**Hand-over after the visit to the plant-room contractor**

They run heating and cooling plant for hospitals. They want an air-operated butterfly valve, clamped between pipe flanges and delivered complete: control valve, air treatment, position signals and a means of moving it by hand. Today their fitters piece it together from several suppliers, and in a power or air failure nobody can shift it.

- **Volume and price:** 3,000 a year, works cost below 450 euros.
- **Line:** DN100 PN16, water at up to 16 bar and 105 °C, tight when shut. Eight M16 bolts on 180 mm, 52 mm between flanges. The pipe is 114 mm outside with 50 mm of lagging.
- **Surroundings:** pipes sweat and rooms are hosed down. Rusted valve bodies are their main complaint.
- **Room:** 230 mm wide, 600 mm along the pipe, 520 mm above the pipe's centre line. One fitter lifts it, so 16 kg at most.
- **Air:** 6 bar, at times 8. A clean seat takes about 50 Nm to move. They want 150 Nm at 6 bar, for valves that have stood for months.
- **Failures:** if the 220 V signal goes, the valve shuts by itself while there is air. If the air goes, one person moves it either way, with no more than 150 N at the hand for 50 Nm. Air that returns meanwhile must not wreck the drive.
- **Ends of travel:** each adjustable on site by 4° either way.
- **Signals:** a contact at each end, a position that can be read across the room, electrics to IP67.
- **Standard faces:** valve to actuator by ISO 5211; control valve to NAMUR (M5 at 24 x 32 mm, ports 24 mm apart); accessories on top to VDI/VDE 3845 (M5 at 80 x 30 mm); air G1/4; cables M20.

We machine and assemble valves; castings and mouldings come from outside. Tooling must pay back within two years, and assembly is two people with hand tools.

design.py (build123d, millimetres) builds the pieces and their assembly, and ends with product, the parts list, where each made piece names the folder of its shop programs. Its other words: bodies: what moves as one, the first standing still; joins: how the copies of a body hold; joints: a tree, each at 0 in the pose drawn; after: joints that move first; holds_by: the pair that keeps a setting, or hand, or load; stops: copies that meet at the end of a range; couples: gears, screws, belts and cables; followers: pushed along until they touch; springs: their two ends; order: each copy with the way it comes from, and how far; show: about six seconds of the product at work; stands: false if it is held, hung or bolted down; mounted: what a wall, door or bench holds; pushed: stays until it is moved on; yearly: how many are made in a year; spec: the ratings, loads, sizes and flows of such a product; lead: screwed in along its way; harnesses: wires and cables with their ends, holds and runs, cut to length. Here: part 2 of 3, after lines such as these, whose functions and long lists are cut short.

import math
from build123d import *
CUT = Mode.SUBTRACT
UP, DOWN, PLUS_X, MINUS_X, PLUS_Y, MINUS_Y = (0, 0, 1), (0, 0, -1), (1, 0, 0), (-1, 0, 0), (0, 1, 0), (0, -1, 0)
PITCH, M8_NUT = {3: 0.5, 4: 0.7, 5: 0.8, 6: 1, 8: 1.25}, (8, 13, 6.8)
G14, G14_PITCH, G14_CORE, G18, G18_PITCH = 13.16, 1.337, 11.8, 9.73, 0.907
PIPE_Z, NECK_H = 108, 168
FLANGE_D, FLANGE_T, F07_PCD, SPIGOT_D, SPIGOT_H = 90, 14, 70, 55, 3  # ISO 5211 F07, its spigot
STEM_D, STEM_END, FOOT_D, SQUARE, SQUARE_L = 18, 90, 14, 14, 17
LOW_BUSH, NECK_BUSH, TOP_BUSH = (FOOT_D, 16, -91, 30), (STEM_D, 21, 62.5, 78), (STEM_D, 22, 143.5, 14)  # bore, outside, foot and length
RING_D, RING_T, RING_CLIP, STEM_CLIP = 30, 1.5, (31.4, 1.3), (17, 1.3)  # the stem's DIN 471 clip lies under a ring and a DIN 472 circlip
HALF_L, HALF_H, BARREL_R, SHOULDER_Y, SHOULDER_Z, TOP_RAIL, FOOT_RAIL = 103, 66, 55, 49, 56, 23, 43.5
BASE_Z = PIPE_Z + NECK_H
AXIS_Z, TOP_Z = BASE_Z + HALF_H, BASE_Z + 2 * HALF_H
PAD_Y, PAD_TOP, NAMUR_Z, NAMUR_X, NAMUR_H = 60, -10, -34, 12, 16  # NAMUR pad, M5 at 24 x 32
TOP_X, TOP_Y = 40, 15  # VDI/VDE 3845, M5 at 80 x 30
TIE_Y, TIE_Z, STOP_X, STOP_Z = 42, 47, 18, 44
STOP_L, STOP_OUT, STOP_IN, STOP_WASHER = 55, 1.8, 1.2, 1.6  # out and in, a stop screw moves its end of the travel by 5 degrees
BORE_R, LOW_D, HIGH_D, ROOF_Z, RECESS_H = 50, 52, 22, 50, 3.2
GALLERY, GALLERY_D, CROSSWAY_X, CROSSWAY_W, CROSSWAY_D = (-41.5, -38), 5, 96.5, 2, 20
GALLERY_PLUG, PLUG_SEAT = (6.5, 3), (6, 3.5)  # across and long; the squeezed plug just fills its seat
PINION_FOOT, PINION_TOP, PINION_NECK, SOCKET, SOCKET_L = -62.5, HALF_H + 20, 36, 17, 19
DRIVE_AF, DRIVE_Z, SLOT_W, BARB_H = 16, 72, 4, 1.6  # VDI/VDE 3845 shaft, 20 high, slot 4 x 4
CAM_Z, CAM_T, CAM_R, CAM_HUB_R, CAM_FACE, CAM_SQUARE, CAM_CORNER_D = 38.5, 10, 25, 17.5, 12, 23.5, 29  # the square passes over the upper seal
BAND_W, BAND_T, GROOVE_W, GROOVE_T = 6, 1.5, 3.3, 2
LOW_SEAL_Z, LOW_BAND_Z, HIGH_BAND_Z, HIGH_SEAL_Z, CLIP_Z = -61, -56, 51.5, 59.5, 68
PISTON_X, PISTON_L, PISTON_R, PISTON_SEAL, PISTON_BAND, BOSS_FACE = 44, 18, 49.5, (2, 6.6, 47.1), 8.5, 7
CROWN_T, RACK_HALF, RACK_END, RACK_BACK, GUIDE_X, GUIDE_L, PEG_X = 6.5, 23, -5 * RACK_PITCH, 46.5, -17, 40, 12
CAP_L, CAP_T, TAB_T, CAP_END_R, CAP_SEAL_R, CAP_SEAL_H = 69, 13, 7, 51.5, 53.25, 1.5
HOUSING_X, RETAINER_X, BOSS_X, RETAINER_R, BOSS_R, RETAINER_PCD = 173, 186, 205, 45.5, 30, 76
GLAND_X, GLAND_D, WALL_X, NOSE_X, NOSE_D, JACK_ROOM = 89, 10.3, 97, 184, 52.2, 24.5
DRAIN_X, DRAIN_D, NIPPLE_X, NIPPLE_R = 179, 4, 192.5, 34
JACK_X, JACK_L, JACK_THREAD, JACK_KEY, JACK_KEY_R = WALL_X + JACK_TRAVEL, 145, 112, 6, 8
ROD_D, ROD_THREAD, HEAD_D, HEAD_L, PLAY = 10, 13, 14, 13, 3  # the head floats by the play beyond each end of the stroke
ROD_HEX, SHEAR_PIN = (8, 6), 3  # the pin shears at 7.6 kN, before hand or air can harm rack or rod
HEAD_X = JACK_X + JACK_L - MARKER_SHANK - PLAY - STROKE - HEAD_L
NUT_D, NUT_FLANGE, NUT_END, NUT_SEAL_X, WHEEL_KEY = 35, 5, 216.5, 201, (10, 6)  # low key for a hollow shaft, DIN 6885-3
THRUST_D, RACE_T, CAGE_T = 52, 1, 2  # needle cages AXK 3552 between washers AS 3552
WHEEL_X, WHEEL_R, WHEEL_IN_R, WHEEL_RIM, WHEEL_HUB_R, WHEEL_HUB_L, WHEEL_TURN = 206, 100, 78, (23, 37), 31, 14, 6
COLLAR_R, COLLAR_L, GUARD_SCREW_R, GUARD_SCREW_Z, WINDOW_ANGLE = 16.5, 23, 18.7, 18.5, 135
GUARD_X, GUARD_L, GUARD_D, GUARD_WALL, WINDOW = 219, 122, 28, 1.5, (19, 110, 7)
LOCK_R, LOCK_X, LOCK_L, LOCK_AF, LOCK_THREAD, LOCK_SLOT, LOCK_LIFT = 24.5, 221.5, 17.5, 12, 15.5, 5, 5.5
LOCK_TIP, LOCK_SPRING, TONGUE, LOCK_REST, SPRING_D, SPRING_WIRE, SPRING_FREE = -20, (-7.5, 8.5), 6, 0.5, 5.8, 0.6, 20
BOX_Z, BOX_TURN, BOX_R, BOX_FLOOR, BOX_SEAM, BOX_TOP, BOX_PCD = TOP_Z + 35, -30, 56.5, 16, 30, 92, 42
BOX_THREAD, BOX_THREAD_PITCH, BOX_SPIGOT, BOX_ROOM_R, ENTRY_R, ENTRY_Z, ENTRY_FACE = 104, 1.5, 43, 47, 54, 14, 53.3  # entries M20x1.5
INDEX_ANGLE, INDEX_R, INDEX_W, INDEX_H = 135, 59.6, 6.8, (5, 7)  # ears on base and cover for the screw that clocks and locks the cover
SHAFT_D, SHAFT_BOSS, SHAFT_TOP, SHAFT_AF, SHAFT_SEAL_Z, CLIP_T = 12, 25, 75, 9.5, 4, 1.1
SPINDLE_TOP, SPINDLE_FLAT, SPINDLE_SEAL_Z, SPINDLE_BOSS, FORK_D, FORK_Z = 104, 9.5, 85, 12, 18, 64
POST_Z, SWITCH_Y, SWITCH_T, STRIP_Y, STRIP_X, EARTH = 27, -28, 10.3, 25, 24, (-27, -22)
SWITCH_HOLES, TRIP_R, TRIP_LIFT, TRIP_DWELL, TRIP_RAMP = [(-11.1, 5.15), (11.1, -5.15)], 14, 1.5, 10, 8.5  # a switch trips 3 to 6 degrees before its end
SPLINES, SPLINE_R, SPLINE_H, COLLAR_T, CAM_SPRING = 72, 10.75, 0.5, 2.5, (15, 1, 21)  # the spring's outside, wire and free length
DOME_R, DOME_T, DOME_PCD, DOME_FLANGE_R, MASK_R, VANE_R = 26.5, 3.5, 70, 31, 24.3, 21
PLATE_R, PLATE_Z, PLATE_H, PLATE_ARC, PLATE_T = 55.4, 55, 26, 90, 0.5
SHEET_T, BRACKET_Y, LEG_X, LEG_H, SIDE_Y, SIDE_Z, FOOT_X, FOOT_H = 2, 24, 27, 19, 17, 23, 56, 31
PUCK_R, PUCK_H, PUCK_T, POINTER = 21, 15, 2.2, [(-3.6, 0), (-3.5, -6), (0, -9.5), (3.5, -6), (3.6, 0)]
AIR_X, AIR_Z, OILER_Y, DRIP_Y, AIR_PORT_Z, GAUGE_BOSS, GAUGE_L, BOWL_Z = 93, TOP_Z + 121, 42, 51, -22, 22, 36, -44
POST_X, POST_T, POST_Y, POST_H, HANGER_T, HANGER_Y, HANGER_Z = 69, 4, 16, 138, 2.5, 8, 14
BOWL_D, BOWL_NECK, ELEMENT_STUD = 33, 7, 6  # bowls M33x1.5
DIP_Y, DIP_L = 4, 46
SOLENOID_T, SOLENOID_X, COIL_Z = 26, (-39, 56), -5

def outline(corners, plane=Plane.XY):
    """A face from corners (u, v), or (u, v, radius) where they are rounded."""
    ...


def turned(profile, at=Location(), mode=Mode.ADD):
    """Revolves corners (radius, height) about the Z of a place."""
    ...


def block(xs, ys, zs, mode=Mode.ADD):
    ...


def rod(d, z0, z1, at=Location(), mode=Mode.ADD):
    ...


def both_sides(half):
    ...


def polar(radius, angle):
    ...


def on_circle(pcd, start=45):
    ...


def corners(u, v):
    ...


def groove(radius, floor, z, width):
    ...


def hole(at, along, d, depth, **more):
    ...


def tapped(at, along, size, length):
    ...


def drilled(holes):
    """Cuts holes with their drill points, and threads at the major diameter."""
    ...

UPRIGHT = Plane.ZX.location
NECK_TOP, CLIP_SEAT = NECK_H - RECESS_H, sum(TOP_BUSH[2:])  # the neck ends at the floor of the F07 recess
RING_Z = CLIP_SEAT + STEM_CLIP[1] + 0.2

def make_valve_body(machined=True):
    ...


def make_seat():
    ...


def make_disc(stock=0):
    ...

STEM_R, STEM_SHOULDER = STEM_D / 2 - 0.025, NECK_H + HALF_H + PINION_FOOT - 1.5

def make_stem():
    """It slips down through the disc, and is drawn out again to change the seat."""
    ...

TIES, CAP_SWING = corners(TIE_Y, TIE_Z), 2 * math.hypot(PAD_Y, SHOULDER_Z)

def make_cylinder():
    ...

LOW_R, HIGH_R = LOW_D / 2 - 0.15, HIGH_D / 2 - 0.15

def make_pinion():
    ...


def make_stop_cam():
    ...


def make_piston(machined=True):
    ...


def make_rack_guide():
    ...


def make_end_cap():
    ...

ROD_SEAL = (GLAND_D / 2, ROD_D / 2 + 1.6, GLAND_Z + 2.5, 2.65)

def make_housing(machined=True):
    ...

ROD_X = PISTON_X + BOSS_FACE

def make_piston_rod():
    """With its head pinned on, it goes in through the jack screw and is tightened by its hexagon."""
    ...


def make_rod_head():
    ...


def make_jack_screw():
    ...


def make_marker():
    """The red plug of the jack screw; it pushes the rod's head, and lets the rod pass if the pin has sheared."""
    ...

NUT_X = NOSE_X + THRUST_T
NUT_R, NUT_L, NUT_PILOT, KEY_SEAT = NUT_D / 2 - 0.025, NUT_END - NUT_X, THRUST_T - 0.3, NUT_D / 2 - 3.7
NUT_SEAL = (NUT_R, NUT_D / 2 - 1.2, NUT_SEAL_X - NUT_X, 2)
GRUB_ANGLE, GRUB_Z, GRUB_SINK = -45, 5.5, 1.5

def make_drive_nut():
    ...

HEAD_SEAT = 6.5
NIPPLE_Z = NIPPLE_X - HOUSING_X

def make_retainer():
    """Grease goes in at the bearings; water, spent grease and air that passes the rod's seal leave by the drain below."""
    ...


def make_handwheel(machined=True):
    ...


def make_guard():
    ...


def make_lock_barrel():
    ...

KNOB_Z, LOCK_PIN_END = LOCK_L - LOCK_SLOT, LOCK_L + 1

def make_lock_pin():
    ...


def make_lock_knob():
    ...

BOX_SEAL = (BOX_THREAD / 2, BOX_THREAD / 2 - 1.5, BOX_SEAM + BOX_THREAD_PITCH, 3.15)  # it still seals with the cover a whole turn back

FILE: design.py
BOX_POSTS = [(u, SWITCH_Y + v) for u, v in SWITCH_HOLES] + [(s * STRIP_X, STRIP_Y) for s in (1, -1)]
BOX_FEET = on_circle(BOX_PCD, 45 - BOX_TURN)
BOX_HOLES = [*[tapped((u, v, 0), UP, 5, 10) for u, v in BOX_FEET], *[tapped((u, v, POST_Z), DOWN, 3, 6) for u, v in BOX_POSTS], tapped((*EARTH, POST_Z), DOWN, 4, 6.5),
             hole((*polar(INDEX_R, INDEX_ANGLE), BOX_SEAM), DOWN, 3.4, INDEX_H[0] + 1)]
ENTRY_ANGLES, BOX_BUSH = (90, 180), (14, 10)
ENTRIES = [hole((*polar(ENTRY_R, a), ENTRY_Z), (*polar(-1, a), 0), 18.5, 14.5, tap=20, pitch=1.5, tap_depth=12) for a in ENTRY_ANGLES]
ENTRY_SEATS = [hole(h["at"], h["along"], 24.5, ENTRY_R - ENTRY_FACE, flat=True) for h in ENTRIES]


def index_ear(z, height, angle, root):
    with BuildSketch(Plane.XY.offset(z)) as ear:
        SlotCenterPoint(polar((root + INDEX_R) / 2, angle), polar(INDEX_R, angle), INDEX_W)
    extrude(ear.sketch, height, taper=1.5)


def make_box_base(machined=True):
    floor = BOX_FLOOR + 4
    with BuildPart() as base:
        turned([(0, 0), (11, 0, 1), (11.5, BOX_FLOOR, 1.5), (51.5, BOX_FLOOR, 3), (52, BOX_SEAM - 3, 1), (BOX_R - 0.2, BOX_SEAM - 3, 1), (BOX_R, BOX_SEAM), (BOX_THREAD / 2, BOX_SEAM),
                (BOX_THREAD / 2, BOX_SPIGOT - 1), (BOX_THREAD / 2 - 1, BOX_SPIGOT), (0, BOX_SPIGOT)])
        with BuildSketch(Plane.XY.offset(BOX_SEAM - 2)):  # spanner lugs
            with PolarLocations(52, 2, 270, 180):
                RectangleRounded(8, 16, 2)
        extrude(amount=BOX_FLOOR + 2 - BOX_SEAM, taper=1.5)
        with BuildSketch(Plane.XY.offset(BOX_SEAM - 2)):  # cable entries
            with PolarLocations(ENTRY_R - 12, 2, ENTRY_ANGLES[0], 180):
                RectangleRounded(24, 28, 3)
        extrude(amount=2.5 - BOX_SEAM, taper=1)
        with BuildSketch(Plane.XY.offset(BOX_FLOOR + 1)):
            with PolarLocations(BOX_PCD / 2, 4, 45 - BOX_TURN):
                Circle(6)
        extrude(amount=-BOX_FLOOR - 1, taper=2)
        with BuildSketch(Plane.XY.offset(BOX_FLOOR + 1)):  # ribs
            with PolarLocations(17, 8, 45 - BOX_TURN):
                SlotOverall(19, 4)
        extrude(amount=2 - BOX_FLOOR, taper=2)
        index_ear(BOX_SEAM, -INDEX_H[0], INDEX_ANGLE, BOX_THREAD / 2)
        turned([(0, SHAFT_BOSS), (11, SHAFT_BOSS), (11.3, floor, 1), (BOX_ROOM_R - 0.8, floor, 2), (BOX_ROOM_R, BOX_SPIGOT), (0, BOX_SPIGOT)], mode=CUT)
        with BuildSketch(Plane.XY.offset(floor + 3)):
            with PolarLocations(ENTRY_R - 14.5, 2, ENTRY_ANGLES[0], 180):
                RectangleRounded(12, 21, 4)
        extrude(amount=-floor, taper=2, mode=CUT)
        for u, v in [*BOX_POSTS, EARTH]:
            turned([(0, floor - 1), (4.3, floor - 1), (4, POST_Z), (0, POST_Z)], Pos(u, v))
        if machined:
            turned(groove(*BOX_SEAL), mode=CUT)
            rod(SHAFT_D, 0, SHAFT_BOSS, mode=CUT)
            rod(BOX_BUSH[0], SHAFT_BOSS - BOX_BUSH[1], SHAFT_BOSS, mode=CUT)
            drilled(BOX_HOLES + ENTRIES + ENTRY_SEATS)
    return base.part


COVER_H, COVER_MOUTH, COVER_THREAD, COVER_RELIEF = BOX_TOP - BOX_SEAM, 5.5, 14, 17.15
COVER_ROOM_R, DOME_SEAL_R, DOME_SEAL_H = BOX_THREAD / 2 - 1.4, 28, 1.6
INDEX_AT = polar(INDEX_R, INDEX_ANGLE + BOX_TURN)
COVER_HOLES = [*[tapped((u, v, COVER_H), DOWN, 4, 9) for u, v in on_circle(DOME_PCD)], tapped((*INDEX_AT, INDEX_H[1]), DOWN, 3, INDEX_H[1] + 1)]


def make_box_cover(machined=True):
    """It is screwed home, then turned back until its ear lies over the base's."""
    under = COVER_H - SPINDLE_BOSS
    with BuildPart() as cover:
        seal = [(DOME_SEAL_R + 1.5, COVER_H), (DOME_SEAL_R + 1.3, COVER_H - DOME_SEAL_H), (DOME_SEAL_R - 1.3, COVER_H - DOME_SEAL_H), (DOME_SEAL_R - 1.5, COVER_H)]
        boss = [(SHAFT_D / 2 - 0.9, COVER_H), (SHAFT_D / 2 - 0.4, under + 3), (SHAFT_D / 2 + 0.8, under), (9.5, under), (10, COVER_H - 4.5, 1.5)]
        turned([(BOX_R, 0), (BOX_R - 0.2, 8), (PLATE_R + 0.25, 9), (PLATE_R - 0.3, 43, 6), (DOME_FLANGE_R + 1, COVER_H), *seal, *boss,
                (DOME_FLANGE_R - 0.5, COVER_H - 4.5, 3), (COVER_ROOM_R - 0.9, 41, 4), (COVER_ROOM_R, 0)])
        index_ear(0, INDEX_H[1], INDEX_ANGLE + BOX_TURN, BOX_R)
        for u, v in on_circle(DOME_PCD):
            turned([(0, COVER_H), (4.5, COVER_H), (4.9, COVER_H - 8), (4.5, COVER_H - 14, 1.5), (0, COVER_H - 14)], Pos(u, v))
        if machined:
            r = BOX_THREAD / 2
            turned([(0, 0), (r + 0.9, 0), (r + 0.5, 0.7), (r + 0.5, COVER_MOUTH), (r, COVER_MOUTH), (r, COVER_THREAD), (r + 0.2, COVER_THREAD), (r + 0.2, COVER_RELIEF), (0, COVER_RELIEF)], mode=CUT)
            rod(SHAFT_D, under, COVER_H, mode=CUT)
            drilled(COVER_HOLES)
    return cover.part


SHAFT_R, SHAFT_FOOT = SHAFT_D / 2 - 0.025, AXIS_Z + PINION_TOP - SLOT_W + 1 - BOX_Z
COLLAR_Z, SWITCHES_Z = SHAFT_BOSS + 0.1 + CLIP_T, POST_Z + SWITCH_T
TOP_CLIP_Z = 2 * SWITCHES_Z - COLLAR_Z
SHAFT_GROOVES = [(SHAFT_R, 4.5, -1.4, 1.3), (SHAFT_R, 4.4, SHAFT_SEAL_Z, 2.65), (SHAFT_R, 4.5, COLLAR_Z - CLIP_T, 1.3), (SHAFT_R, 4.5, TOP_CLIP_Z - 0.2, 1.3)]


def make_box_shaft():
    with BuildPart() as shaft:
        turned([(0, SHAFT_FOOT), (SHAFT_R - 0.5, SHAFT_FOOT), (SHAFT_R, SHAFT_FOOT + 1), (SHAFT_R, SHAFT_TOP - 3), (SHAFT_R - 2, SHAFT_TOP), (0, SHAFT_TOP)])
        for sizes in SHAFT_GROOVES:
            turned(groove(*sizes), mode=CUT)
        for s in (1, -1):
            block((s * (SLOT_W / 2 - 0.05), s * SHAFT_D), (-SHAFT_D, SHAFT_D), (SHAFT_FOOT, SHAFT_FOOT + SLOT_W), CUT)
            block((s * SHAFT_AF / 2, s * SHAFT_D), (-SHAFT_D, SHAFT_D), (COLLAR_Z, SHAFT_TOP), CUT)
    return shaft.part


FORK_TOP, FORK_HALF, FORK_FLOOR = BOX_TOP - SPINDLE_BOSS - 0.3, SHAFT_AF / 2 + 0.1, SHAFT_TOP + 1.5
SPINDLE_PROFILE = [(SHAFT_R - 0.5, SPINDLE_TOP), (SHAFT_R, SPINDLE_TOP - 1), (SHAFT_R, FORK_TOP), (FORK_D / 2, FORK_TOP)]
SPINDLE_GROOVES = [(SHAFT_R, 4.4, SPINDLE_SEAL_Z, 2.65), (SHAFT_R, 4.5, BOX_TOP + 0.1, 1.3)]
SPINDLE_TAP = tapped((0, 0, SPINDLE_TOP), DOWN, 3, 6)


def make_spindle():
    """It stays in the cover and carries the vane; its fork slips over the shaft's flats before the cover's thread takes hold."""
    with BuildPart() as spindle:
        turned([(0, SPINDLE_TOP), *SPINDLE_PROFILE, (FORK_D / 2, FORK_Z), (0, FORK_Z)])
        for sizes in SPINDLE_GROOVES:
            turned(groove(*sizes), mode=CUT)
        block((-FORK_HALF, FORK_HALF), (-FORK_D, FORK_D), (FORK_Z, FORK_FLOOR), CUT)
        block((SPINDLE_FLAT - SHAFT_D / 2, SHAFT_D), (-SHAFT_D, SHAFT_D), (BOX_TOP + 2, SPINDLE_TOP), CUT)
        drilled([SPINDLE_TAP])
    return spindle.part


TRIP_Z, TRIP_WEB, TRIP_BAND, TRIP_SKIRT = COLLAR_Z + COLLAR_T, 2, 3, COLLAR_T - 0.2
CAM_SPRING_L = 2 * (SWITCHES_Z - TRIP_Z - TRIP_WEB)


def splines(play=0):
    return outline([polar(SPLINE_R + play + k % 2 * SPLINE_H, 180 * k / SPLINES) for k in range(2 * SPLINES)])


def make_cam_collar():
    with BuildPart() as collar:
        extrude(splines(), COLLAR_T)
        with BuildSketch():
            Circle(SHAFT_D / 2 + 0.05)
            Rectangle(SHAFT_AF + 0.06, 2 * SHAFT_D, mode=Mode.INTERSECT)
        extrude(amount=COLLAR_T, mode=CUT)
    return collar.part


def make_switch_cam():
    """To set it, a finger pushes it off its collar against the spring, turns it and lets it drop back."""
    crest, foot = TRIP_R + TRIP_LIFT, TRIP_DWELL + TRIP_RAMP
    with BuildPart() as cam:
        with BuildSketch(Plane.XY.offset(TRIP_WEB)):
            with BuildLine():
                CenterArc((0, 0), crest, -TRIP_DWELL, 2 * TRIP_DWELL)
                CenterArc((0, 0), TRIP_R, foot, 360 - 2 * foot)
                for s in (1, -1):
                    Line(polar(crest, s * TRIP_DWELL), polar(TRIP_R, s * foot))
            make_face()
            Circle(TRIP_R - 2.5, mode=CUT)
        extrude(amount=TRIP_BAND)
        turned([(SHAFT_D / 2 + 0.1, -TRIP_SKIRT), (TRIP_R - 0.6, -TRIP_SKIRT), (TRIP_R - 0.5, TRIP_WEB), (SHAFT_D / 2 + 0.1, TRIP_WEB)])
        extrude(splines(0.1), -TRIP_SKIRT, mode=CUT)
    return cam.part


def half_ball(radius, wall):
    """A hollow half ball on a short skirt."""
    with BuildPart() as ball:
        for r, lean, mode in ((radius, 0.1, Mode.ADD), (radius - wall, 0.1, CUT)):
            with BuildSketch(Plane.XZ):
                with BuildLine():
                    Polyline((0, r + 2), (0, 0), (r + lean, 0), (r, 2))
                    CenterArc((0, 2), r, 0, 90)
                make_face()
            revolve(axis=Axis.Z, mode=mode)
    return ball.part


def windows(turn, sill, crown_d):
    """Takes two opposite quarters out of a half ball."""
    with BuildSketch(Plane.XY.offset(sill)) as quarters:
        with PolarLocations(0, 2, turn):
            Rectangle(DOME_R, DOME_R, align=Align.MIN)
        Circle(crown_d / 2, mode=CUT)
    extrude(quarters.sketch, DOME_R + 2, taper=-1, mode=CUT)


def make_dome():
    with BuildPart() as dome:
        with BuildSketch():
            Circle(DOME_FLANGE_R)
            with PolarLocations(DOME_PCD / 2 - 3, 4, 45):
                SlotCenterToCenter(6, 10)
            with Locations(*on_circle(DOME_PCD)):
                Circle(2.25, mode=CUT)
            Circle(DOME_R - 1, mode=CUT)
        extrude(amount=DOME_T, taper=0.6)
        add(half_ball(DOME_R, DOME_R - MASK_R - 0.12))
    return dome.part


MASK_T, MASK_SILL, MASK_GATE = 1.5, 3, MASK_R - 0.7


def make_mask():
    with BuildPart() as mask:
        add(half_ball(MASK_R, MASK_T))
        windows(-45, MASK_SILL, 8)
        # One sill is set in at the gate, so that its vestige clears the dome
        block((MASK_GATE - MASK_T, MASK_GATE), (-5, 5), (0, MASK_SILL))
        block((MASK_GATE, DOME_R), (-DOME_R, DOME_R), (0, MASK_SILL), CUT)
    return mask.part


VANE_Z, VANE_T = BOX_TOP + 1, 1.8
VANE_FLOOR = SPINDLE_TOP - VANE_Z


def make_vane():
    with BuildPart() as vane:
        add(half_ball(VANE_R, VANE_T))
        # A hub that slips over the spindle's flat, with a floor for its screw
        for wall, taper, foot, top, mode in ((1.9, -0.55, 1, VANE_R, Mode.ADD), (0.2, 0.55, 1, VANE_FLOOR, CUT), (0.2, -0.55, VANE_FLOOR + VANE_T, VANE_R + 3, CUT)):
            with BuildSketch(Plane.XY.offset(foot)):
                Circle(SHAFT_D / 2 + wall)
                with Locations((SPINDLE_FLAT + wall, 0)):
                    Rectangle(SHAFT_D, 2 * SHAFT_D, mode=CUT)
            extrude(amount=top - foot, taper=taper, mode=mode)
        ceiling = vane.faces().filter_by(GeomType.SPHERE).sort_by(SortBy.AREA)[0]
        socket_floor, screw_floor = vane.faces().filter_by(Axis.Z).sort_by(Axis.Z)[-2:]
        fillet(ceiling.edges().filter_by(lambda edge: edge.bounding_box().min.Z > VANE_FLOOR), VANE_T / 4)  # as at a rib's root, to keep the sink in the crown small
        fillet(screw_floor.edges(), VANE_T / 2)
        fillet(socket_floor.edges().sort_by(SortBy.LENGTH)[-1], VANE_T / 3)  # within the spindle's chamfer
        windows(45, 3, 18)
        rod(3.4, 0, VANE_R, mode=CUT)
    return vane.part


def make_nameplate():
    with BuildPart() as plate:
        revolve(outline(groove(PLATE_R + PLATE_T, PLATE_R, -PLATE_H / 2, PLATE_H), Plane.XZ), Axis.Z, PLATE_ARC)
    return plate.part


def pointer_notches():
    for s in (1, -1):
        extrude(outline(POINTER, Plane.XZ.offset(s * (PUCK_R - 3))), s * 4, mode=CUT)


BARB_Z, SHUT_OFF = DRIVE_Z + BARB_H - PINION_TOP, 4


def puck_slits(mode):
    """They free the barbs' arms, and lean as the mould's halves need to shut on each other."""
    with BuildSketch(Plane.XY.offset(-PUCK_T)) as slits:
        with Locations(*corners(7.8, 9)):
            Rectangle(6, 7)
    extrude(slits.sketch, PUCK_T - PUCK_H, taper=-SHUT_OFF, mode=mode)


def make_puck():
    with BuildPart() as puck:
        turned([(0, 0), (PUCK_R - 0.2, 0, 1), (PUCK_R + 0.1, -PUCK_H), (PUCK_R - 2.1, -PUCK_H), (PUCK_R - 2.4, -PUCK_T, 0.8), (0, -PUCK_T)])
        with BuildSketch():
            Circle(HIGH_R + 2.2)
            Rectangle(DRIVE_AF + 4.4, 2 * PUCK_R, mode=Mode.INTERSECT)
        extrude(amount=DRIVE_Z - PINION_TOP, taper=1)
        with BuildSketch(Plane.XY.offset(BARB_Z)):
            Circle(HIGH_R + 0.1)
            Rectangle(DRIVE_AF + 0.2, 2 * PUCK_R, mode=Mode.INTERSECT)
        extrude(amount=-BARB_Z, taper=-0.55, mode=CUT)
        with BuildPart(mode=CUT):  # barbs that snap into the pinion's groove
            turned([(0, BARB_Z), (HIGH_R - 0.45, BARB_Z), (HIGH_R - 0.45, BARB_Z - 0.3), (HIGH_R + 0.1, BARB_Z - BARB_H), (0, BARB_Z - BARB_H)])
            block((-DRIVE_AF / 2 - 0.1, DRIVE_AF / 2 + 0.1), (-PUCK_R, PUCK_R), (-PUCK_H, 0), Mode.INTERSECT)
        puck_slits(CUT)
        pointer_notches()
    return puck.part


def make_pointer():
    with BuildPart() as pointer:
        extrude(outline(POINTER), 2.8)
    return pointer.part


def bent(path, thickness, half_width):
    """Sheet along a path in XZ, bent at an inside radius of one thickness and lying to the left of the path."""
    with BuildSketch(Plane.XZ) as section:
        with BuildLine():
            FilletPolyline(*path, radius=2 * thickness)
            offset(amount=thickness, side=Side.LEFT)
        make_face()
    extrude(section.sketch, half_width, both=True)


CLINCH_HOLE, SHAFT_CLEAR = 6.4, 22


def make_box_bracket():
    with BuildPart() as bracket:
        bent([(LEG_X, -LEG_H), (LEG_X, 0), (-LEG_X, 0), (-LEG_X, -LEG_H)], SHEET_T, BRACKET_Y)
        rod(SHAFT_CLEAR, -SHEET_T, 0, mode=CUT)
        drilled([hole((u, v, 0), DOWN, 5.5, SHEET_T) for u, v in on_circle(BOX_PCD)])
        drilled([hole((LEG_X, s * SIDE_Y, TOP_Z + SIDE_Z - BOX_Z), MINUS_X, CLINCH_HOLE, 2 * LEG_X) for s in (1, -1)])
    return bracket.part


def make_bracket_foot():
    with BuildPart() as foot:
        bent([(LEG_X, FOOT_H), (LEG_X, 0), (FOOT_X, 0)], SHEET_T, BRACKET_Y)
        drilled([hole((TOP_X, s * TOP_Y, 0), UP, 5.5, SHEET_T) for s in (1, -1)] + [hole((LEG_X, s * SIDE_Y, SIDE_Z), PLUS_X, 5.5, SHEET_T) for s in (1, -1)])
    return foot.part


# ---------------------------------------------------------------- air set brackets
POST_FOOT, POST_WAIST, POST_EYE = (32, 22), 56, (30, 7)
# The hanger is screwed on from behind the post, so that the air set lifts off for its bowls to be opened
POST_HOLES = [hole((POST_X, s * HANGER_Y, AIR_Z + HANGER_Z - TOP_Z - SHEET_T), MINUS_X, 4.5, POST_T) for s in (1, -1)]
HANGER_TAPS = [tapped((POST_X - AIR_X, s * HANGER_Y, HANGER_Z), PLUS_X, 4, HANGER_T + 1.5) for s in (1, -1)]
POST_FOOT_EDGE = [POST_FOOT, (POST_WAIST - POST_FOOT[1] + POST_Y, POST_FOOT[1]), (POST_WAIST, POST_Y)]
HANGER_R, HANGER_EYE, HANGER_H = 19, 30.5, 19


def make_air_post():
    with BuildPart() as post:
        bent([(POST_FOOT[0], 0), (POST_X, 0), (POST_X, POST_H)], POST_T, POST_Y)
        extrude(outline(both_sides(POST_FOOT_EDGE)), POST_T)
        drilled([hole((TOP_X, s * TOP_Y, 0), UP, 5.5, POST_T) for s in (1, -1)] + [hole((POST_X, 0, POST_EYE[0]), MINUS_X, POST_EYE[1], POST_T)] + POST_HOLES)
    return post.part


def make_air_hanger():
    with BuildPart() as hanger:
        bent([(POST_X - AIR_X, HANGER_H), (POST_X - AIR_X, 0), (0, 0)], HANGER_T, POST_Y)
        rod(2 * HANGER_R, 0, HANGER_T)
        rod(HANGER_EYE, 0, HANGER_T, mode=CUT)
        drilled(HANGER_TAPS)
    return hanger.part


# ---------------------------------------------------------------- bought parts
HEADS = {"ISO4762": {3: (5.5, 3, 2.5), 4: (7, 4, 3), 5: (8.5, 5, 4), 6: (10, 6, 5), 8: (13, 8, 6)}, "ISO4017": {5: (8, 3.5), 8: (13, 5.3)}, "ISO7045": {3: (5.6, 2.4), 4: (8, 3.1)}, "ISO7380": {4: (7.6, 2.2)}}


def hexagon(across, z0, z1, mode=Mode.ADD):
    with BuildSketch(Plane.XY.offset(z0)) as flats:
        RegularPolygon(across / 2, 6, major_radius=False)
    extrude(flats.sketch, z1 - z0, mode=mode)


def make_screw(kind, d, length):
    with BuildPart() as screw:
        rod(d, -length, 0)
        if kind == "ISO4026":
            hexagon(d / 2, -d / 2, 0, CUT)
        elif kind == "ISO4017":
            hexagon(HEADS[kind][d][0], 0, HEADS[kind][d][1])
        else:
            across, high, *key = HEADS[kind][d]
            turned([(0, 0), (across / 2, 0), (across / 2, high, high * (0.1 if key else 0.8)), (0, high)])
            hexagon(key[0] if key else 0.6 * d, high / 2, high, CUT)
    return screw.part


def make_nut(d, across, high):
    with BuildPart() as nut:
        hexagon(across, 0, high)
        rod(d, 0, high, mode=CUT)
    return nut.part


def make_ring(inside, outside, high, gap=0):
    """A washer, bush, bearing, pin or spring; with a gap, a split band or clip."""
    with BuildPart() as ring:
        turned(groove(outside / 2, inside / 2, 0, high))
        if gap:
            block((0, outside), (-gap / 2, gap / 2), (0, high), CUT)
    return ring.part


def make_bush(inside, outside, foot, length):
    return Pos(0, 0, foot) * make_ring(inside, outside + 0.08, length)


def make_o_ring(inside, cord):
    with BuildPart() as ring:
        Torus((inside + cord) / 2, cord / 2)
    return ring.part


def make_bar(width, high, length):
    with BuildPart() as bar:
        block((-width / 2, width / 2), (0, high), (0, length))
    return bar.part


def make_square_sleeve():
    with BuildPart() as sleeve:
        with BuildSketch():
            RectangleRounded(SOCKET - 0.08, SOCKET - 0.08, 1.5)
            Rectangle(SQUARE, SQUARE, mode=CUT)
        extrude(amount=SOCKET_L + 1)
    return sleeve.part


def make_round(*profile):
    with BuildPart() as piece:
        turned(profile)
    return piece.part


def make_tube_plug():
    ribs = [corner for z in (-2, -4, -6) for corner in ((11.8, z), (12.55, z), (12.55, z - 0.6), (11.8, z - 1.5))]
    return make_round((0, 4), (14, 4, 2), (14, 0), (11.8, 0), *ribs, (10.3, -7.5), (10.3, 1.5), (0, 1.5))


def make_nipple():
    with BuildPart() as nipple:
        turned([(0, -5.5), (3, -5.5), (3, 3), (2.4, 4), (2.4, 5.5), (3.25, 7.5, 1), (2, 10), (0, 10)])
        hexagon(7, 0, 3)
    return nipple.part


def make_blanking_plug():
    with BuildPart() as plug:
        rod(20, -12, 0)
        turned([(0, 0), (12, 0), (12, 3, 1), (0, 3)])
        hexagon(8, -3, 3, CUT)
    return plug.part


SWITCH_TAGS = [(19, v, SWITCH_T / 2) for v in (-5, 0, 5)]


def make_switch():
    with BuildPart() as switch:
        with BuildSketch():
            RectangleRounded(27.8, 15.9, 2)
            with Locations(*SWITCH_HOLES):
                Circle(1.55, mode=CUT)
        extrude(amount=SWITCH_T)
        block((-2.1, 2.1), (1, 8), (3, SWITCH_T - 3), CUT)
        for u, v, w in SWITCH_TAGS:
            block((13, u), (v - 0.3, v + 0.3), (w - 2, w + 2))
    return switch.part


def make_plunger():
    with BuildPart() as plunger:
        block((-2, 2), (3, -SWITCH_Y - TRIP_R - 2), (3.1, SWITCH_T - 3.1))
        rod(4, 3.1, SWITCH_T - 3.1, Pos(0, -SWITCH_Y - TRIP_R - 2))
    return plunger.part


STRIP_H, STRIP_WAYS = 12, [5 * k - 17.5 for k in range(8)]


def make_terminal_strip():
    with BuildPart() as strip:
        block((-20.5, 20.5), (-6, 6), (0, STRIP_H))
        block((-STRIP_X - 3.5, STRIP_X + 3.5), (-4, 4), (0, 3))
        drilled([hole((s * STRIP_X, 0, 3), DOWN, 3.2, 3) for s in (1, -1)] + [hole((u, 3, STRIP_H), DOWN, 3, 6) for u in STRIP_WAYS])
    return strip.part


SOLENOID_PORTS = [hole((x, -20, 13), PLUS_Y, G14, 12.5) for x in (-25, -3, 23)]  # G1/4: exhaust, supply, exhaust


def make_solenoid_block():
    """5/2 NAMUR valve, drawn with the coil off: supply to B, A to its exhaust."""
    with BuildPart() as body:
        block(SOLENOID_X, (-20, 20), (0, SOLENOID_T))
        chamfer(body.edges().filter_by(Axis.X), 0.8)
        for x in (-SOLENOID_X[1] + 24, 32):  # seams of the end covers
            block((x - 0.2, x + 0.2), (-20, 20), (SOLENOID_T - 0.4, SOLENOID_T), CUT)
        for s in (1, -1):
            screw = (-s * NAMUR_X, s * NAMUR_H, SOLENOID_T)
            drilled([hole(screw, DOWN, 5.5, SOLENOID_T), hole(screw, DOWN, 9, 3, flat=True), hole((s * NAMUR_X, 0, 0), UP, 20, 1.5, flat=True), hole((s * NAMUR_X, 0, 0), UP, 7, 15)])
        rod(3, SOLENOID_T - 1, SOLENOID_T, Pos(35, 0), CUT)  # hand button
        drilled(SOLENOID_PORTS + [hole((x, -8, 13), PLUS_Y, 6, 10) for x in (-6.5, 18)])
    return body.part


SHUT_OFF_L = 42


def make_shut_off():
    """Ball valve G1/4, drawn open; when shut, it vents the control valve through the small hole in its back."""
    middle = -SHUT_OFF_L / 2
    with BuildPart() as valve:
        rod(18, -SHUT_OFF_L, 0)
        rod(G14, 0, 9)
        hexagon(19, -12, 0)
        hexagon(19, -SHUT_OFF_L, 12 - SHUT_OFF_L)
        rod(8, 0, 13, Plane((0, 0, middle), z_dir=PLUS_X).location)
        block((12, 15), (-5, 5), (2 - SHUT_OFF_L, middle + 5))  # lever
        drilled([hole((0, 0, -SHUT_OFF_L), UP, G14, 12, flat=True), hole((0, 0, -SHUT_OFF_L), UP, 7, SHUT_OFF_L + 9), hole((-9, 0, middle), PLUS_X, 2, 2)])
    return valve.part


def make_coil():
    x = SOLENOID_X[1] + 2
    with BuildPart() as coil:
        block((x + 4, x + 34), (COIL_Z - 14, COIL_Z + 14), (4, SOLENOID_T))
        fillet(coil.edges().filter_by(Axis.X), 1.5)
        block((x, x + 4), (COIL_Z - 13, COIL_Z + 13), (5, SOLENOID_T - 1))
        with BuildSketch(Plane.YZ.offset(x + 34)):
            with Locations((COIL_Z + 2, 15)):
                RegularPolygon(11, 8)
        extrude(amount=6)
        turned([(0, 0), (8, 0), (7, 9, 1.5), (0, 9)], Pos(x + 34, COIL_Z + 2, 15) * Plane.YZ.location)
        block((x + 8, x + 32), (COIL_Z - 14, COIL_Z - 27), (6, SOLENOID_T - 2))  # contact carrier of the plug
    return coil.part


PLUG_X, GLAND_AT = SOLENOID_X[1] + 8, (COIL_Z - 31, 15)  # entry M20x1.5


def make_plug():
    with BuildPart() as plug:
        block((PLUG_X, PLUG_X + 28), (COIL_Z - 14, COIL_Z - 44), (2, SOLENOID_T + 2))
        fillet(plug.edges().filter_by(Axis.Y), 0.8)
        block((PLUG_X + 2, PLUG_X + 26), (COIL_Z - 14, COIL_Z - 42), (6, SOLENOID_T - 2), CUT)
        rod(24, 0, 11, Pos(PLUG_X + 28, *GLAND_AT) * Plane.YZ.location)
        rod(20, 1, 11, Pos(PLUG_X + 28, *GLAND_AT) * Plane.YZ.location, CUT)
        turned(groove(6, 4, SOLENOID_T + 1, 2), Pos(PLUG_X + 7, GLAND_AT[0]))
    return plug.part


def make_gland_nut():
    with BuildPart() as nut:
        rod(20, -9, 0)
        hexagon(24, 0, 7)
        turned([(0, 7), (11.5, 7), (11.5, 15, 3), (0, 15)])
        rod(7, -9, 15, mode=CUT)
    return nut.part


def fluted(radius, z0, z1, count, flute):
    with BuildSketch(Plane.XY.offset(z0)) as flutes:
        with PolarLocations(radius + flute / 2, count):
            Circle(flute)
    extrude(flutes.sketch, z1 - z0, mode=CUT)


def make_regulator():
    """Filter-regulator with its knob: ports G1/4, gauge port G1/8, neck M30x1.5."""
    with BuildPart() as body:
        turned([(0, BOWL_Z), (18.5, BOWL_Z), (18.5, 0), (15, 0), (15, 13), (12, 13), (12, 14), (13.8, 14), (13.2, 42, 2.5), (0, 42)])
        fluted(13.7, 16, 42, 12, 1.4)
        turned(groove(BOWL_D / 2, 9, BOWL_Z, BOWL_NECK + 1), mode=CUT)
        rod(ELEMENT_STUD, BOWL_Z, BOWL_Z + BOWL_NECK + 1, mode=CUT)
        block((-9.5, 9.5), (-OILER_Y / 2, OILER_Y / 2), (AIR_PORT_Z - 10, AIR_PORT_Z + 10))
        rod(22, 0, GAUGE_BOSS, Plane((0, 0, AIR_PORT_Z), z_dir=PLUS_X).location)
        drilled([hole((0, s * OILER_Y / 2, AIR_PORT_Z), (0, -s, 0), G14, 12, flat=True) for s in (1, -1)])
        drilled([hole((0, -OILER_Y / 2, AIR_PORT_Z), PLUS_Y, 6, OILER_Y), hole((GAUGE_BOSS, 0, AIR_PORT_Z), MINUS_X, G18, 10, flat=True)])
    return body.part


def make_lubricator():
    with BuildPart() as body:
        turned([(0, BOWL_Z), (18, BOWL_Z), (18, 2, 3), (0, 2)])
        rod(BOWL_D, BOWL_Z, BOWL_Z + BOWL_NECK + 1, mode=CUT)
        rod(4, BOWL_Z, BOWL_Z + BOWL_NECK + 5, Pos(0, DIP_Y), CUT)
        block((-9.5, 9.5), (-OILER_Y / 2, OILER_Y / 2), (AIR_PORT_Z - 10, AIR_PORT_Z + 10))
        rod(G14, 0, 9, Plane((0, -OILER_Y / 2, AIR_PORT_Z), z_dir=MINUS_Y).location)
        drilled([hole((0, OILER_Y / 2, AIR_PORT_Z), MINUS_Y, G14, 12, flat=True), hole((0, OILER_Y / 2, AIR_PORT_Z), MINUS_Y, 6, OILER_Y + 10)])
    return body.part


def make_panel_nut():
    with BuildPart() as nut:
        turned([(15, 0), (19, 0), (19, 8, 1), (15, 8)])
        fluted(19, 0, 8, 12, 1.6)
    return nut.part


def make_bowl(drain):
    """The filter's bowl is pierced for its drain; the oil bowl ends in a closed nub."""
    bottom = [(2.5, -60), (2.5, -49)] if drain else [(4, -60), (4, -51.5), (0, -51.5), (0, -49)]
    with BuildPart() as bowl:
        turned([(BOWL_D / 2, BOWL_NECK), (BOWL_D / 2, 0), (17, 0), (17, -3), (16.2, -3), (15.5, -51, 9), (5.8, -51), (5.8, -60), *bottom, (13.5, -49, 7), (14.2, BOWL_NECK)])
        with PolarLocations(16.2, 8):
            Box(1.6, 2, 13, align=(Align.CENTER, Align.CENTER, Align.MAX))
        for k in range(7):  # level marks
            block((15.3, 17), (-2.5, 2.5), (-16 - 3.5 * k, -16.5 - 3.5 * k), CUT)
    return bowl.part


def make_dial():
    with BuildPart() as dial:
        rod(39, 0, 0.8)
        rod(2, 0, 0.8, mode=CUT)
        with BuildSketch(Plane.XY.offset(0.8)):
            with PolarLocations(15.5, 21, -45, 270, endpoint=True):
                Rectangle(3, 0.5)
        extrude(amount=-0.3, mode=CUT)
    return dial.part


def make_needle():
    with BuildPart() as needle:
        extrude(outline([(-7, -1.2), (15, -0.3), (15, 0.3), (-7, 1.2)], Plane.XY.offset(0.6)), 0.5)
        rod(5, 0, 1.4)
        rod(2, -0.8, 0)
    return needle.part


# ---------------------------------------------------------------- places
def along(x, z=AXIS_Z):
    return Pos(x, 0, z) * Plane.YZ.location


def up(z):
    return Pos(0, 0, z)


def front(x, y, z):
    """On a face that looks toward -Y; z runs from the actuator's axis."""
    return Pos(x, -y, AXIS_Z + z) * Rot(90, 0, 0)


ENDS, FLIP = [Rot(0, 0, 0), Rot(0, 0, 180)], Rot(180, 0, 0)
WHEEL = along(WHEEL_X) * Rot(0, 0, WHEEL_TURN)
LOCK = WHEEL * Pos(-LOCK_R, 0, LOCK_X - WHEEL_X)
BOX = up(BOX_Z) * Rot(0, 0, BOX_TURN)
SWITCHES = [BOX * Pos(0, SWITCH_Y, POST_Z + k * SWITCH_T) for k in range(2)]
TRIPS = [BOX * up(TRIP_Z) * Rot(0, 0, TRIP_DWELL - 90), BOX * up(2 * SWITCHES_Z - TRIP_Z) * Rot(0, 0, -TRIP_DWELL - 180) * FLIP]
THRUSTS = [NOSE_X, NUT_X + NUT_FLANGE]
STRIP = BOX * Pos(0, STRIP_Y, POST_Z)
SOLENOID, AIR = front(0, PAD_Y, NAMUR_Z), Pos(AIR_X, 0, AIR_Z)
GAUGE = AIR * along(GAUGE_BOSS + GAUGE_L, AIR_PORT_Z)
DRIP = AIR * Pos(0, DRIP_Y, 2)
SIDE_SCREWS = [end * Pos(0, s * SIDE_Y, 0) for end in ENDS for s in (1, -1)]
SPRING_WASHER, DOME_WASHER = 2, 0.8

if __name__ == "__main__":
    assembly = Compound(children=[
        along(0, PIPE_Z) * make_valve_body(),  # Valve body-1
        along(0, PIPE_Z) * make_seat(),  # Seat-1
        along(0, PIPE_Z) * make_disc(),  # Disc-1
        up(PIPE_Z) * make_stem(),  # Stem-1
        up(PIPE_Z) * make_bush(*LOW_BUSH),  # Foot bush-1
        up(PIPE_Z) * make_bush(*NECK_BUSH),  # Neck bush-1
        up(PIPE_Z) * make_bush(*TOP_BUSH),  # Stem bush-1
        up(PIPE_Z + (sum(NECK_BUSH[2:]) + TOP_BUSH[2]) / 2) * make_o_ring(17.5, 2),  # Stem seal-1
        up(PIPE_Z + CLIP_SEAT + 0.05) * make_ring(STEM_CLIP[0], 22, 1.2, 3),  # Blow-out clip-1
        up(PIPE_Z + RING_Z) * make_ring(STEM_D + 0.5, RING_D - 0.5, RING_T),  # Retaining ring-1
        up(PIPE_Z + RING_Z + RING_T + 0.05) * make_ring(25.4, RING_CLIP[0], 1.2, 4),  # Stem circlip-1
        up(PIPE_Z + STEM_SHOULDER) * make_square_sleeve(),  # Square sleeve-1
        up(BASE_Z - RECESS_H) * make_ring(LOW_D, SPIGOT_D - 0.1, RECESS_H + SPIGOT_H),  # Centring ring-1
        *[Pos(x, y, BASE_Z - FLANGE_T - SPRING_WASHER) * make_ring(8.1, 14.8, SPRING_WASHER) for x, y in on_circle(F07_PCD)],  # Spring washer
        *[Pos(x, y, BASE_Z + 14) * make_round((0, 0), (4, 0), (4, -40), (0, -40)) for x, y in on_circle(F07_PCD)],  # Flange stud
        *[Pos(x, y, BASE_Z - FLANGE_T - SPRING_WASHER) * FLIP * make_nut(*M8_NUT) for x, y in on_circle(F07_PCD)],  # Flange nut
        along(0) * make_cylinder(),  # Cylinder-1
        up(AXIS_Z) * make_pinion(),  # Pinion-1
        up(AXIS_Z + CAM_Z) * make_stop_cam(),  # Stop cam-1
        up(AXIS_Z + LOW_SEAL_Z + GROOVE_W / 2) * make_o_ring(LOW_D - 4.5, 2.5),  # Lower seal-1
        up(AXIS_Z + HIGH_SEAL_Z + GROOVE_W / 2) * make_o_ring(HIGH_D - 4.5, 2.5),  # Upper seal-1
        up(AXIS_Z + LOW_BAND_Z + 0.1) * make_ring(LOW_D - 2 * BAND_T, LOW_D - 0.06, BAND_W - 0.2, 1),  # Lower band-1
        up(AXIS_Z + HIGH_BAND_Z + 0.1) * make_ring(HIGH_D - 2 * BAND_T, HIGH_D - 0.06, BAND_W - 0.2, 1),  # Upper band-1
        up(AXIS_Z + CAM_Z + CAM_T) * make_ring(24, 35, 1),  # Cam washer-1
        up(TOP_Z) * make_ring(HIGH_D, 35, 1),  # Slide washer-1
        up(TOP_Z + 1) * make_ring(HIGH_D, 35, 1),  # Thrust washer-1
        up(AXIS_Z + CLIP_Z + 0.1) * make_ring(21, 26.5, 1.2, 3),  # Circlip-1
        *[end * along(PISTON_X) * make_piston() for end in ENDS],  # Piston
        *[end * along(PISTON_X + sum(PISTON_SEAL[:2]) / 2) * make_o_ring(94, 3.5) for end in ENDS],  # Piston seal
        *[end * along(PISTON_X + PISTON_BAND + 0.1) * make_ring(2 * (BORE_R - BAND_T), 2 * BORE_R - 0.08, BAND_W - 0.2, 2) for end in ENDS],  # Piston band
        *[end * front(GUIDE_X, RACK_BACK, 0) * make_rack_guide() for end in ENDS],  # Rack guide
        *[front(s * STOP_X, CAM_FACE + STOP_L, STOP_Z) * make_screw("ISO4017", 8, STOP_L) for s in (1, -1)],  # Stop screw
        *[front(s * STOP_X, SHOULDER_Y + STOP_WASHER, STOP_Z) * make_nut(*M8_NUT) for s in (1, -1)],  # Stop nut
        *[front(s * STOP_X, SHOULDER_Y, STOP_Z) * make_ring(11, 16, STOP_WASHER) for s in (1, -1)],  # Stop washer
        *[front(s * STOP_X, SHOULDER_Y - 0.2, STOP_Z) * make_ring(7.2, 11, STOP_WASHER + 0.4) for s in (1, -1)],  # Stop seal
        *[along(x) * Pos(*GALLERY) * make_ring(0, *GALLERY_PLUG) for x in (HALF_L - GALLERY_PLUG[1], -HALF_L)],  # Gallery plug
        *[end * along(HALF_L + CAP_SEAL_H / 2) * make_o_ring(103, 2) for end in ENDS],  # Cap seal
        ENDS[1] * along(HALF_L) * make_end_cap(),  # End cap-1
        along(HALF_L) * make_housing(),  # Override housing-1
        *[end * along(HALF_L + CAP_T) * Pos(u, v) * make_screw("ISO4762", 8, 30) for end in ENDS for u, v in TIES],  # Cap screw
        along(ROD_X) * make_piston_rod(),  # Piston rod-1
        along(HEAD_X) * make_rod_head(),  # Rod head-1
        along(HEAD_X + HEAD_L / 2) * along(-HEAD_D / 2, 0) * make_ring(0, SHEAR_PIN + 0.08, HEAD_D),  # Shear pin-1
        along(HALF_L + ROD_SEAL[2] + ROD_SEAL[3] / 2) * make_o_ring(9.5, 2),  # Rod seal-1
        along(JACK_X) * make_jack_screw(),  # Jack screw-1
        along(JACK_X + JACK_L) * make_marker(),  # Marker-1
        along(NOSE_X - JACK_KEY, AXIS_Z + JACK_KEY_R + 0.05) * make_bar(JACK_KEY, 18, JACK_KEY),  # Jack key-1
        along(NUT_X) * Rot(0, 0, WHEEL_TURN) * make_drive_nut(),  # Drive nut-1
        along(NUT_SEAL_X + NUT_SEAL[3] / 2) * make_o_ring(32, 1.5),  # Nut seal-1
        *[along(x + RACE_T) * make_ring(NUT_D + 0.05, THRUST_D, CAGE_T) for x in THRUSTS],  # Thrust bearing
        *[along(x + step) * make_ring(NUT_D + 0.05, THRUST_D, RACE_T) for x in THRUSTS for step in (0, RACE_T + CAGE_T)],  # Race washer

        along(HOUSING_X) * make_retainer(),  # Retainer-1
        along(HOUSING_X) * along(NIPPLE_R, NIPPLE_Z) * make_nipple(),  # Grease nipple-1
        *[along(RETAINER_X - HEAD_SEAT) * Pos(u, v) * make_screw("ISO4762", 6, 20) for u, v in on_circle(RETAINER_PCD)],  # Retainer screw
        WHEEL * make_handwheel(),  # Handwheel-1
        WHEEL * Pos(0, KEY_SEAT, 0.3) * make_bar(*WHEEL_KEY, 10),  # Wheel key-1
        WHEEL * Rot(0, 0, GRUB_ANGLE) * along(NUT_R - GRUB_SINK + 12, GRUB_Z) * make_screw("ISO4026", 6, 12),  # Wheel set screw-1
        along(GUARD_X) * Rot(0, 0, WHEEL_TURN + WINDOW_ANGLE) * make_guard(),  # Guard-1
        WHEEL * Rot(0, 0, WINDOW_ANGLE) * along(GUARD_SCREW_R, GUARD_SCREW_Z) * make_screw("ISO7380", 4, 6),  # Guard screw-1
        along(GUARD_X + GUARD_L) * make_tube_plug(),  # Guard plug-1
        LOCK * make_lock_barrel(),  # Lock barrel-1
        LOCK * up(-1.5) * make_ring(10.2, 15, 1.5),  # Lock washer-1
        LOCK * make_lock_pin(),  # Lock pin-1
        LOCK * up(LOCK_SPRING[0]) * make_ring(SPRING_D - 2 * SPRING_WIRE, SPRING_D, LOCK_SPRING[1] - LOCK_SPRING[0]),  # Lock spring-1
        LOCK * up(KNOB_Z) * make_lock_knob(),  # Lock knob-1
        up(AXIS_Z + PINION_TOP) * make_puck(),  # Puck-1
        *[end * front(0, PUCK_R - 2.6, PINION_TOP) * make_pointer() for end in ENDS],  # Pointer
        *[end * up(TOP_Z) * make_bracket_foot() for end in ENDS],  # Bracket foot
        *[Pos(-TOP_X, s * TOP_Y, TOP_Z + SHEET_T) * make_screw("ISO4762", 5, 10) for s in (1, -1)],  # Foot screw
        *[Pos(TOP_X, s * TOP_Y, TOP_Z + SHEET_T + POST_T) * make_screw("ISO4762", 5, 14) for s in (1, -1)],  # Post screw
        up(BOX_Z) * make_box_bracket(),  # Box bracket-1
        *[place * along(LEG_X + SHEET_T, TOP_Z + SIDE_Z) * make_screw("ISO4762", 5, 8) for place in SIDE_SCREWS],  # Side screw
        *[place * along(LEG_X - SHEET_T, TOP_Z + SIDE_Z) * FLIP * make_round((2.5, -0.9), (3.2, -0.9), (3.2, 0), (4.35, 0), (4.35, 2), (2.5, 2)) for place in SIDE_SCREWS],  # Clinch nut
        *[Pos(u, v, BOX_Z - SHEET_T) * FLIP * make_screw("ISO4017", 5, 10) for u, v in on_circle(BOX_PCD)],  # Box bolt
        BOX * make_box_base(),  # Box base-1
        BOX * up(SHAFT_BOSS - BOX_BUSH[1]) * make_ring(SHAFT_D, BOX_BUSH[0] + 0.06, BOX_BUSH[1]),  # Box bush-1
        up(BOX_Z) * make_box_shaft(),  # Box shaft-1
        up(BOX_Z) * make_spindle(),  # Indicator spindle-1
        *[up(BOX_Z + z + 1.3) * make_o_ring(8.5, 2) for z in (SHAFT_SEAL_Z, SPINDLE_SEAL_Z)],  # Shaft seal
        *[up(BOX_Z + z) * make_ring(9, 18.5, CLIP_T, 7) for z in (-1.2, COLLAR_Z - CLIP_T, TOP_CLIP_Z, BOX_TOP + 0.1)],  # Shaft clip
        *[place * make_cam_collar() for place in (up(BOX_Z + COLLAR_Z), up(BOX_Z + TOP_CLIP_Z) * FLIP)],  # Cam collar
        *[place * make_switch_cam() for place in TRIPS],  # Switch cam
        up(BOX_Z + TRIP_Z + TRIP_WEB) * make_ring(CAM_SPRING[0] - 2 * CAM_SPRING[1], CAM_SPRING[0], CAM_SPRING_L),  # Cam spring-1
        *[place * make_switch() for place in SWITCHES],  # Switch
        *[place * Pos(0, -lift) * make_plunger() for place, lift in zip(SWITCHES, (TRIP_LIFT, 0))],  # Switch plunger
        *[SWITCHES[1] * Pos(u, v, SWITCH_T) * make_screw("ISO7045", 3, 25) for u, v in SWITCH_HOLES],  # Switch screw
        STRIP * make_terminal_strip(),  # Terminal strip-1
        *[STRIP * Pos(s * STRIP_X, 0, 3) * make_screw("ISO7045", 3, 8) for s in (1, -1)],  # Strip screw
        BOX * Pos(*EARTH, POST_Z) * make_ring(4.3, 8, 0.8),  # Earth washer-1
        BOX * Pos(*EARTH, POST_Z + 0.8) * make_screw("ISO7045", 4, 6),  # Earth screw-1
        *[BOX * Rot(0, 0, a) * along(ENTRY_FACE + 1.6, ENTRY_Z) * make_blanking_plug() for a in ENTRY_ANGLES],  # Entry plug
        *[BOX * Rot(0, 0, a) * along(ENTRY_FACE - 0.2, ENTRY_Z) * make_ring(20, 24, 2) for a in ENTRY_ANGLES],  # Entry gasket
        up(BOX_Z + BOX_SEAL[2] + BOX_SEAL[3] / 2) * make_o_ring(100, 2.5),  # Cover seal-1
        up(BOX_Z + BOX_SEAM) * make_box_cover(),  # Box cover-1
        Pos(*INDEX_AT, BOX_Z + BOX_SEAM + INDEX_H[1]) * make_screw("ISO4762", 3, 12),  # Index screw-1
        up(BOX_Z + PLATE_Z) * Rot(0, 0, -95) * Pos(PLATE_R + 0.04, 0) * Rot(0, -0.8, 0) * Pos(-PLATE_R, 0) * Rot(0, 0, -PLATE_ARC / 2) * make_nameplate(),  # Nameplate-1
        up(BOX_Z + VANE_Z) * make_vane(),  # Indicator vane-1
        up(BOX_Z + SPINDLE_TOP + VANE_T) * make_screw("ISO7045", 3, 6),  # Vane screw-1
        up(BOX_Z + BOX_TOP) * make_mask(),  # Dome mask-1
        up(BOX_Z + BOX_TOP) * make_dome(),  # Dome-1
        up(BOX_Z + BOX_TOP - DOME_SEAL_H / 2) * make_o_ring(2 * DOME_SEAL_R - 2, 2),  # Dome seal-1
        *[Pos(u, v, BOX_Z + BOX_TOP + DOME_T) * make_ring(4.3, 9, DOME_WASHER) for u, v in on_circle(DOME_PCD)],  # Dome washer
        *[Pos(u, v, BOX_Z + BOX_TOP + DOME_T + DOME_WASHER) * make_screw("ISO4762", 4, 12) for u, v in on_circle(DOME_PCD)],  # Dome screw
        up(TOP_Z + SHEET_T) * make_air_post(),  # Air set post-1
        AIR * make_air_hanger(),  # Air set hanger-1
        *[Pos(0, s * HANGER_Y) * along(POST_X - POST_T, AIR_Z + HANGER_Z) * FLIP * make_screw("ISO7380", 4, 8) for s in (1, -1)],  # Hanger screw
        AIR * make_regulator(),  # Regulator-1
        AIR * Pos(0, OILER_Y) * make_lubricator(),  # Lubricator-1
        GAUGE * up(-GAUGE_L) * make_round((0, -8), (G18 / 2, -8), (G18 / 2, 0), (7, 0), (7, 6), (19.5, 6, 3), (19.5, GAUGE_L - 4), (0, GAUGE_L - 4)),  # Gauge case-1
        AIR * up(HANGER_T) * make_panel_nut(),  # Panel nut-1
        AIR * up(BOWL_Z) * make_bowl(True),  # Filter bowl-1
        AIR * Pos(0, OILER_Y, BOWL_Z) * make_bowl(False),  # Oil bowl-1
        AIR * Pos(0, OILER_Y + DIP_Y, BOWL_Z - DIP_L) * make_ring(2.5, 4, DIP_L + BOWL_NECK + 5),  # Dip tube-1
        AIR * up(BOWL_Z) * make_round((0, BOWL_NECK), (ELEMENT_STUD / 2, BOWL_NECK), (ELEMENT_STUD / 2, 0), (6, 0), (6, -19), (9, -20), (9, -22), (0, -22)),  # Filter element-1
        AIR * up(BOWL_Z) * make_round((0, -47), (4, -47), (4, -49), (2.5, -49), (2.5, -60), (3.2, -60), (3.2, -66), (2.2, -67), (2.2, -74), (0, -74)),  # Bowl drain-1
        GAUGE * make_round((19.5, -13), (20.5, -13), (20.5, 0, 1), (18.5, 0), (18.5, -0.8), (19.5, -0.8)),  # Gauge bezel-1
        GAUGE * up(-4) * make_dial(),  # Gauge dial-1
        GAUGE * up(-3.2) * Rot(0, 0, 215) * make_needle(),  # Gauge needle-1
        GAUGE * up(-1.6) * make_ring(0, 39, 0.8),  # Gauge glass-1
        DRIP * make_round((0, 0), (6, 0), (5.5, 8, 2), (0, 8)),  # Drip dome-1
        DRIP * up(8) * make_ring(0, 8, 7),  # Drip needle-1
        DRIP * up(15) * make_round((0, 0), (6, 0, 1), (6, 11, 1), (0, 11)),  # Drip knob-1
        SOLENOID * make_solenoid_block(),  # Solenoid block-1
        SOLENOID * Pos(SOLENOID_X[1] + 1, -20.5, 1) * make_bar(2, 41, SOLENOID_T - 1),  # Solenoid plate-1
        SOLENOID * make_coil(),  # Solenoid coil-1
        SOLENOID * make_plug(),  # Solenoid plug-1
        SOLENOID * Pos(PLUG_X + 39, *GLAND_AT) * Rot(0, 90, 0) * make_gland_nut(),  # Plug gland-1
        SOLENOID * Pos(*SOLENOID_PORTS[1]["at"]) * UPRIGHT * make_shut_off(),  # Shut-off valve-1
        *[SOLENOID * Pos(s * NAMUR_X, 0, 0.75) * make_o_ring(16, 2) for s in (1, -1)],  # Port seal
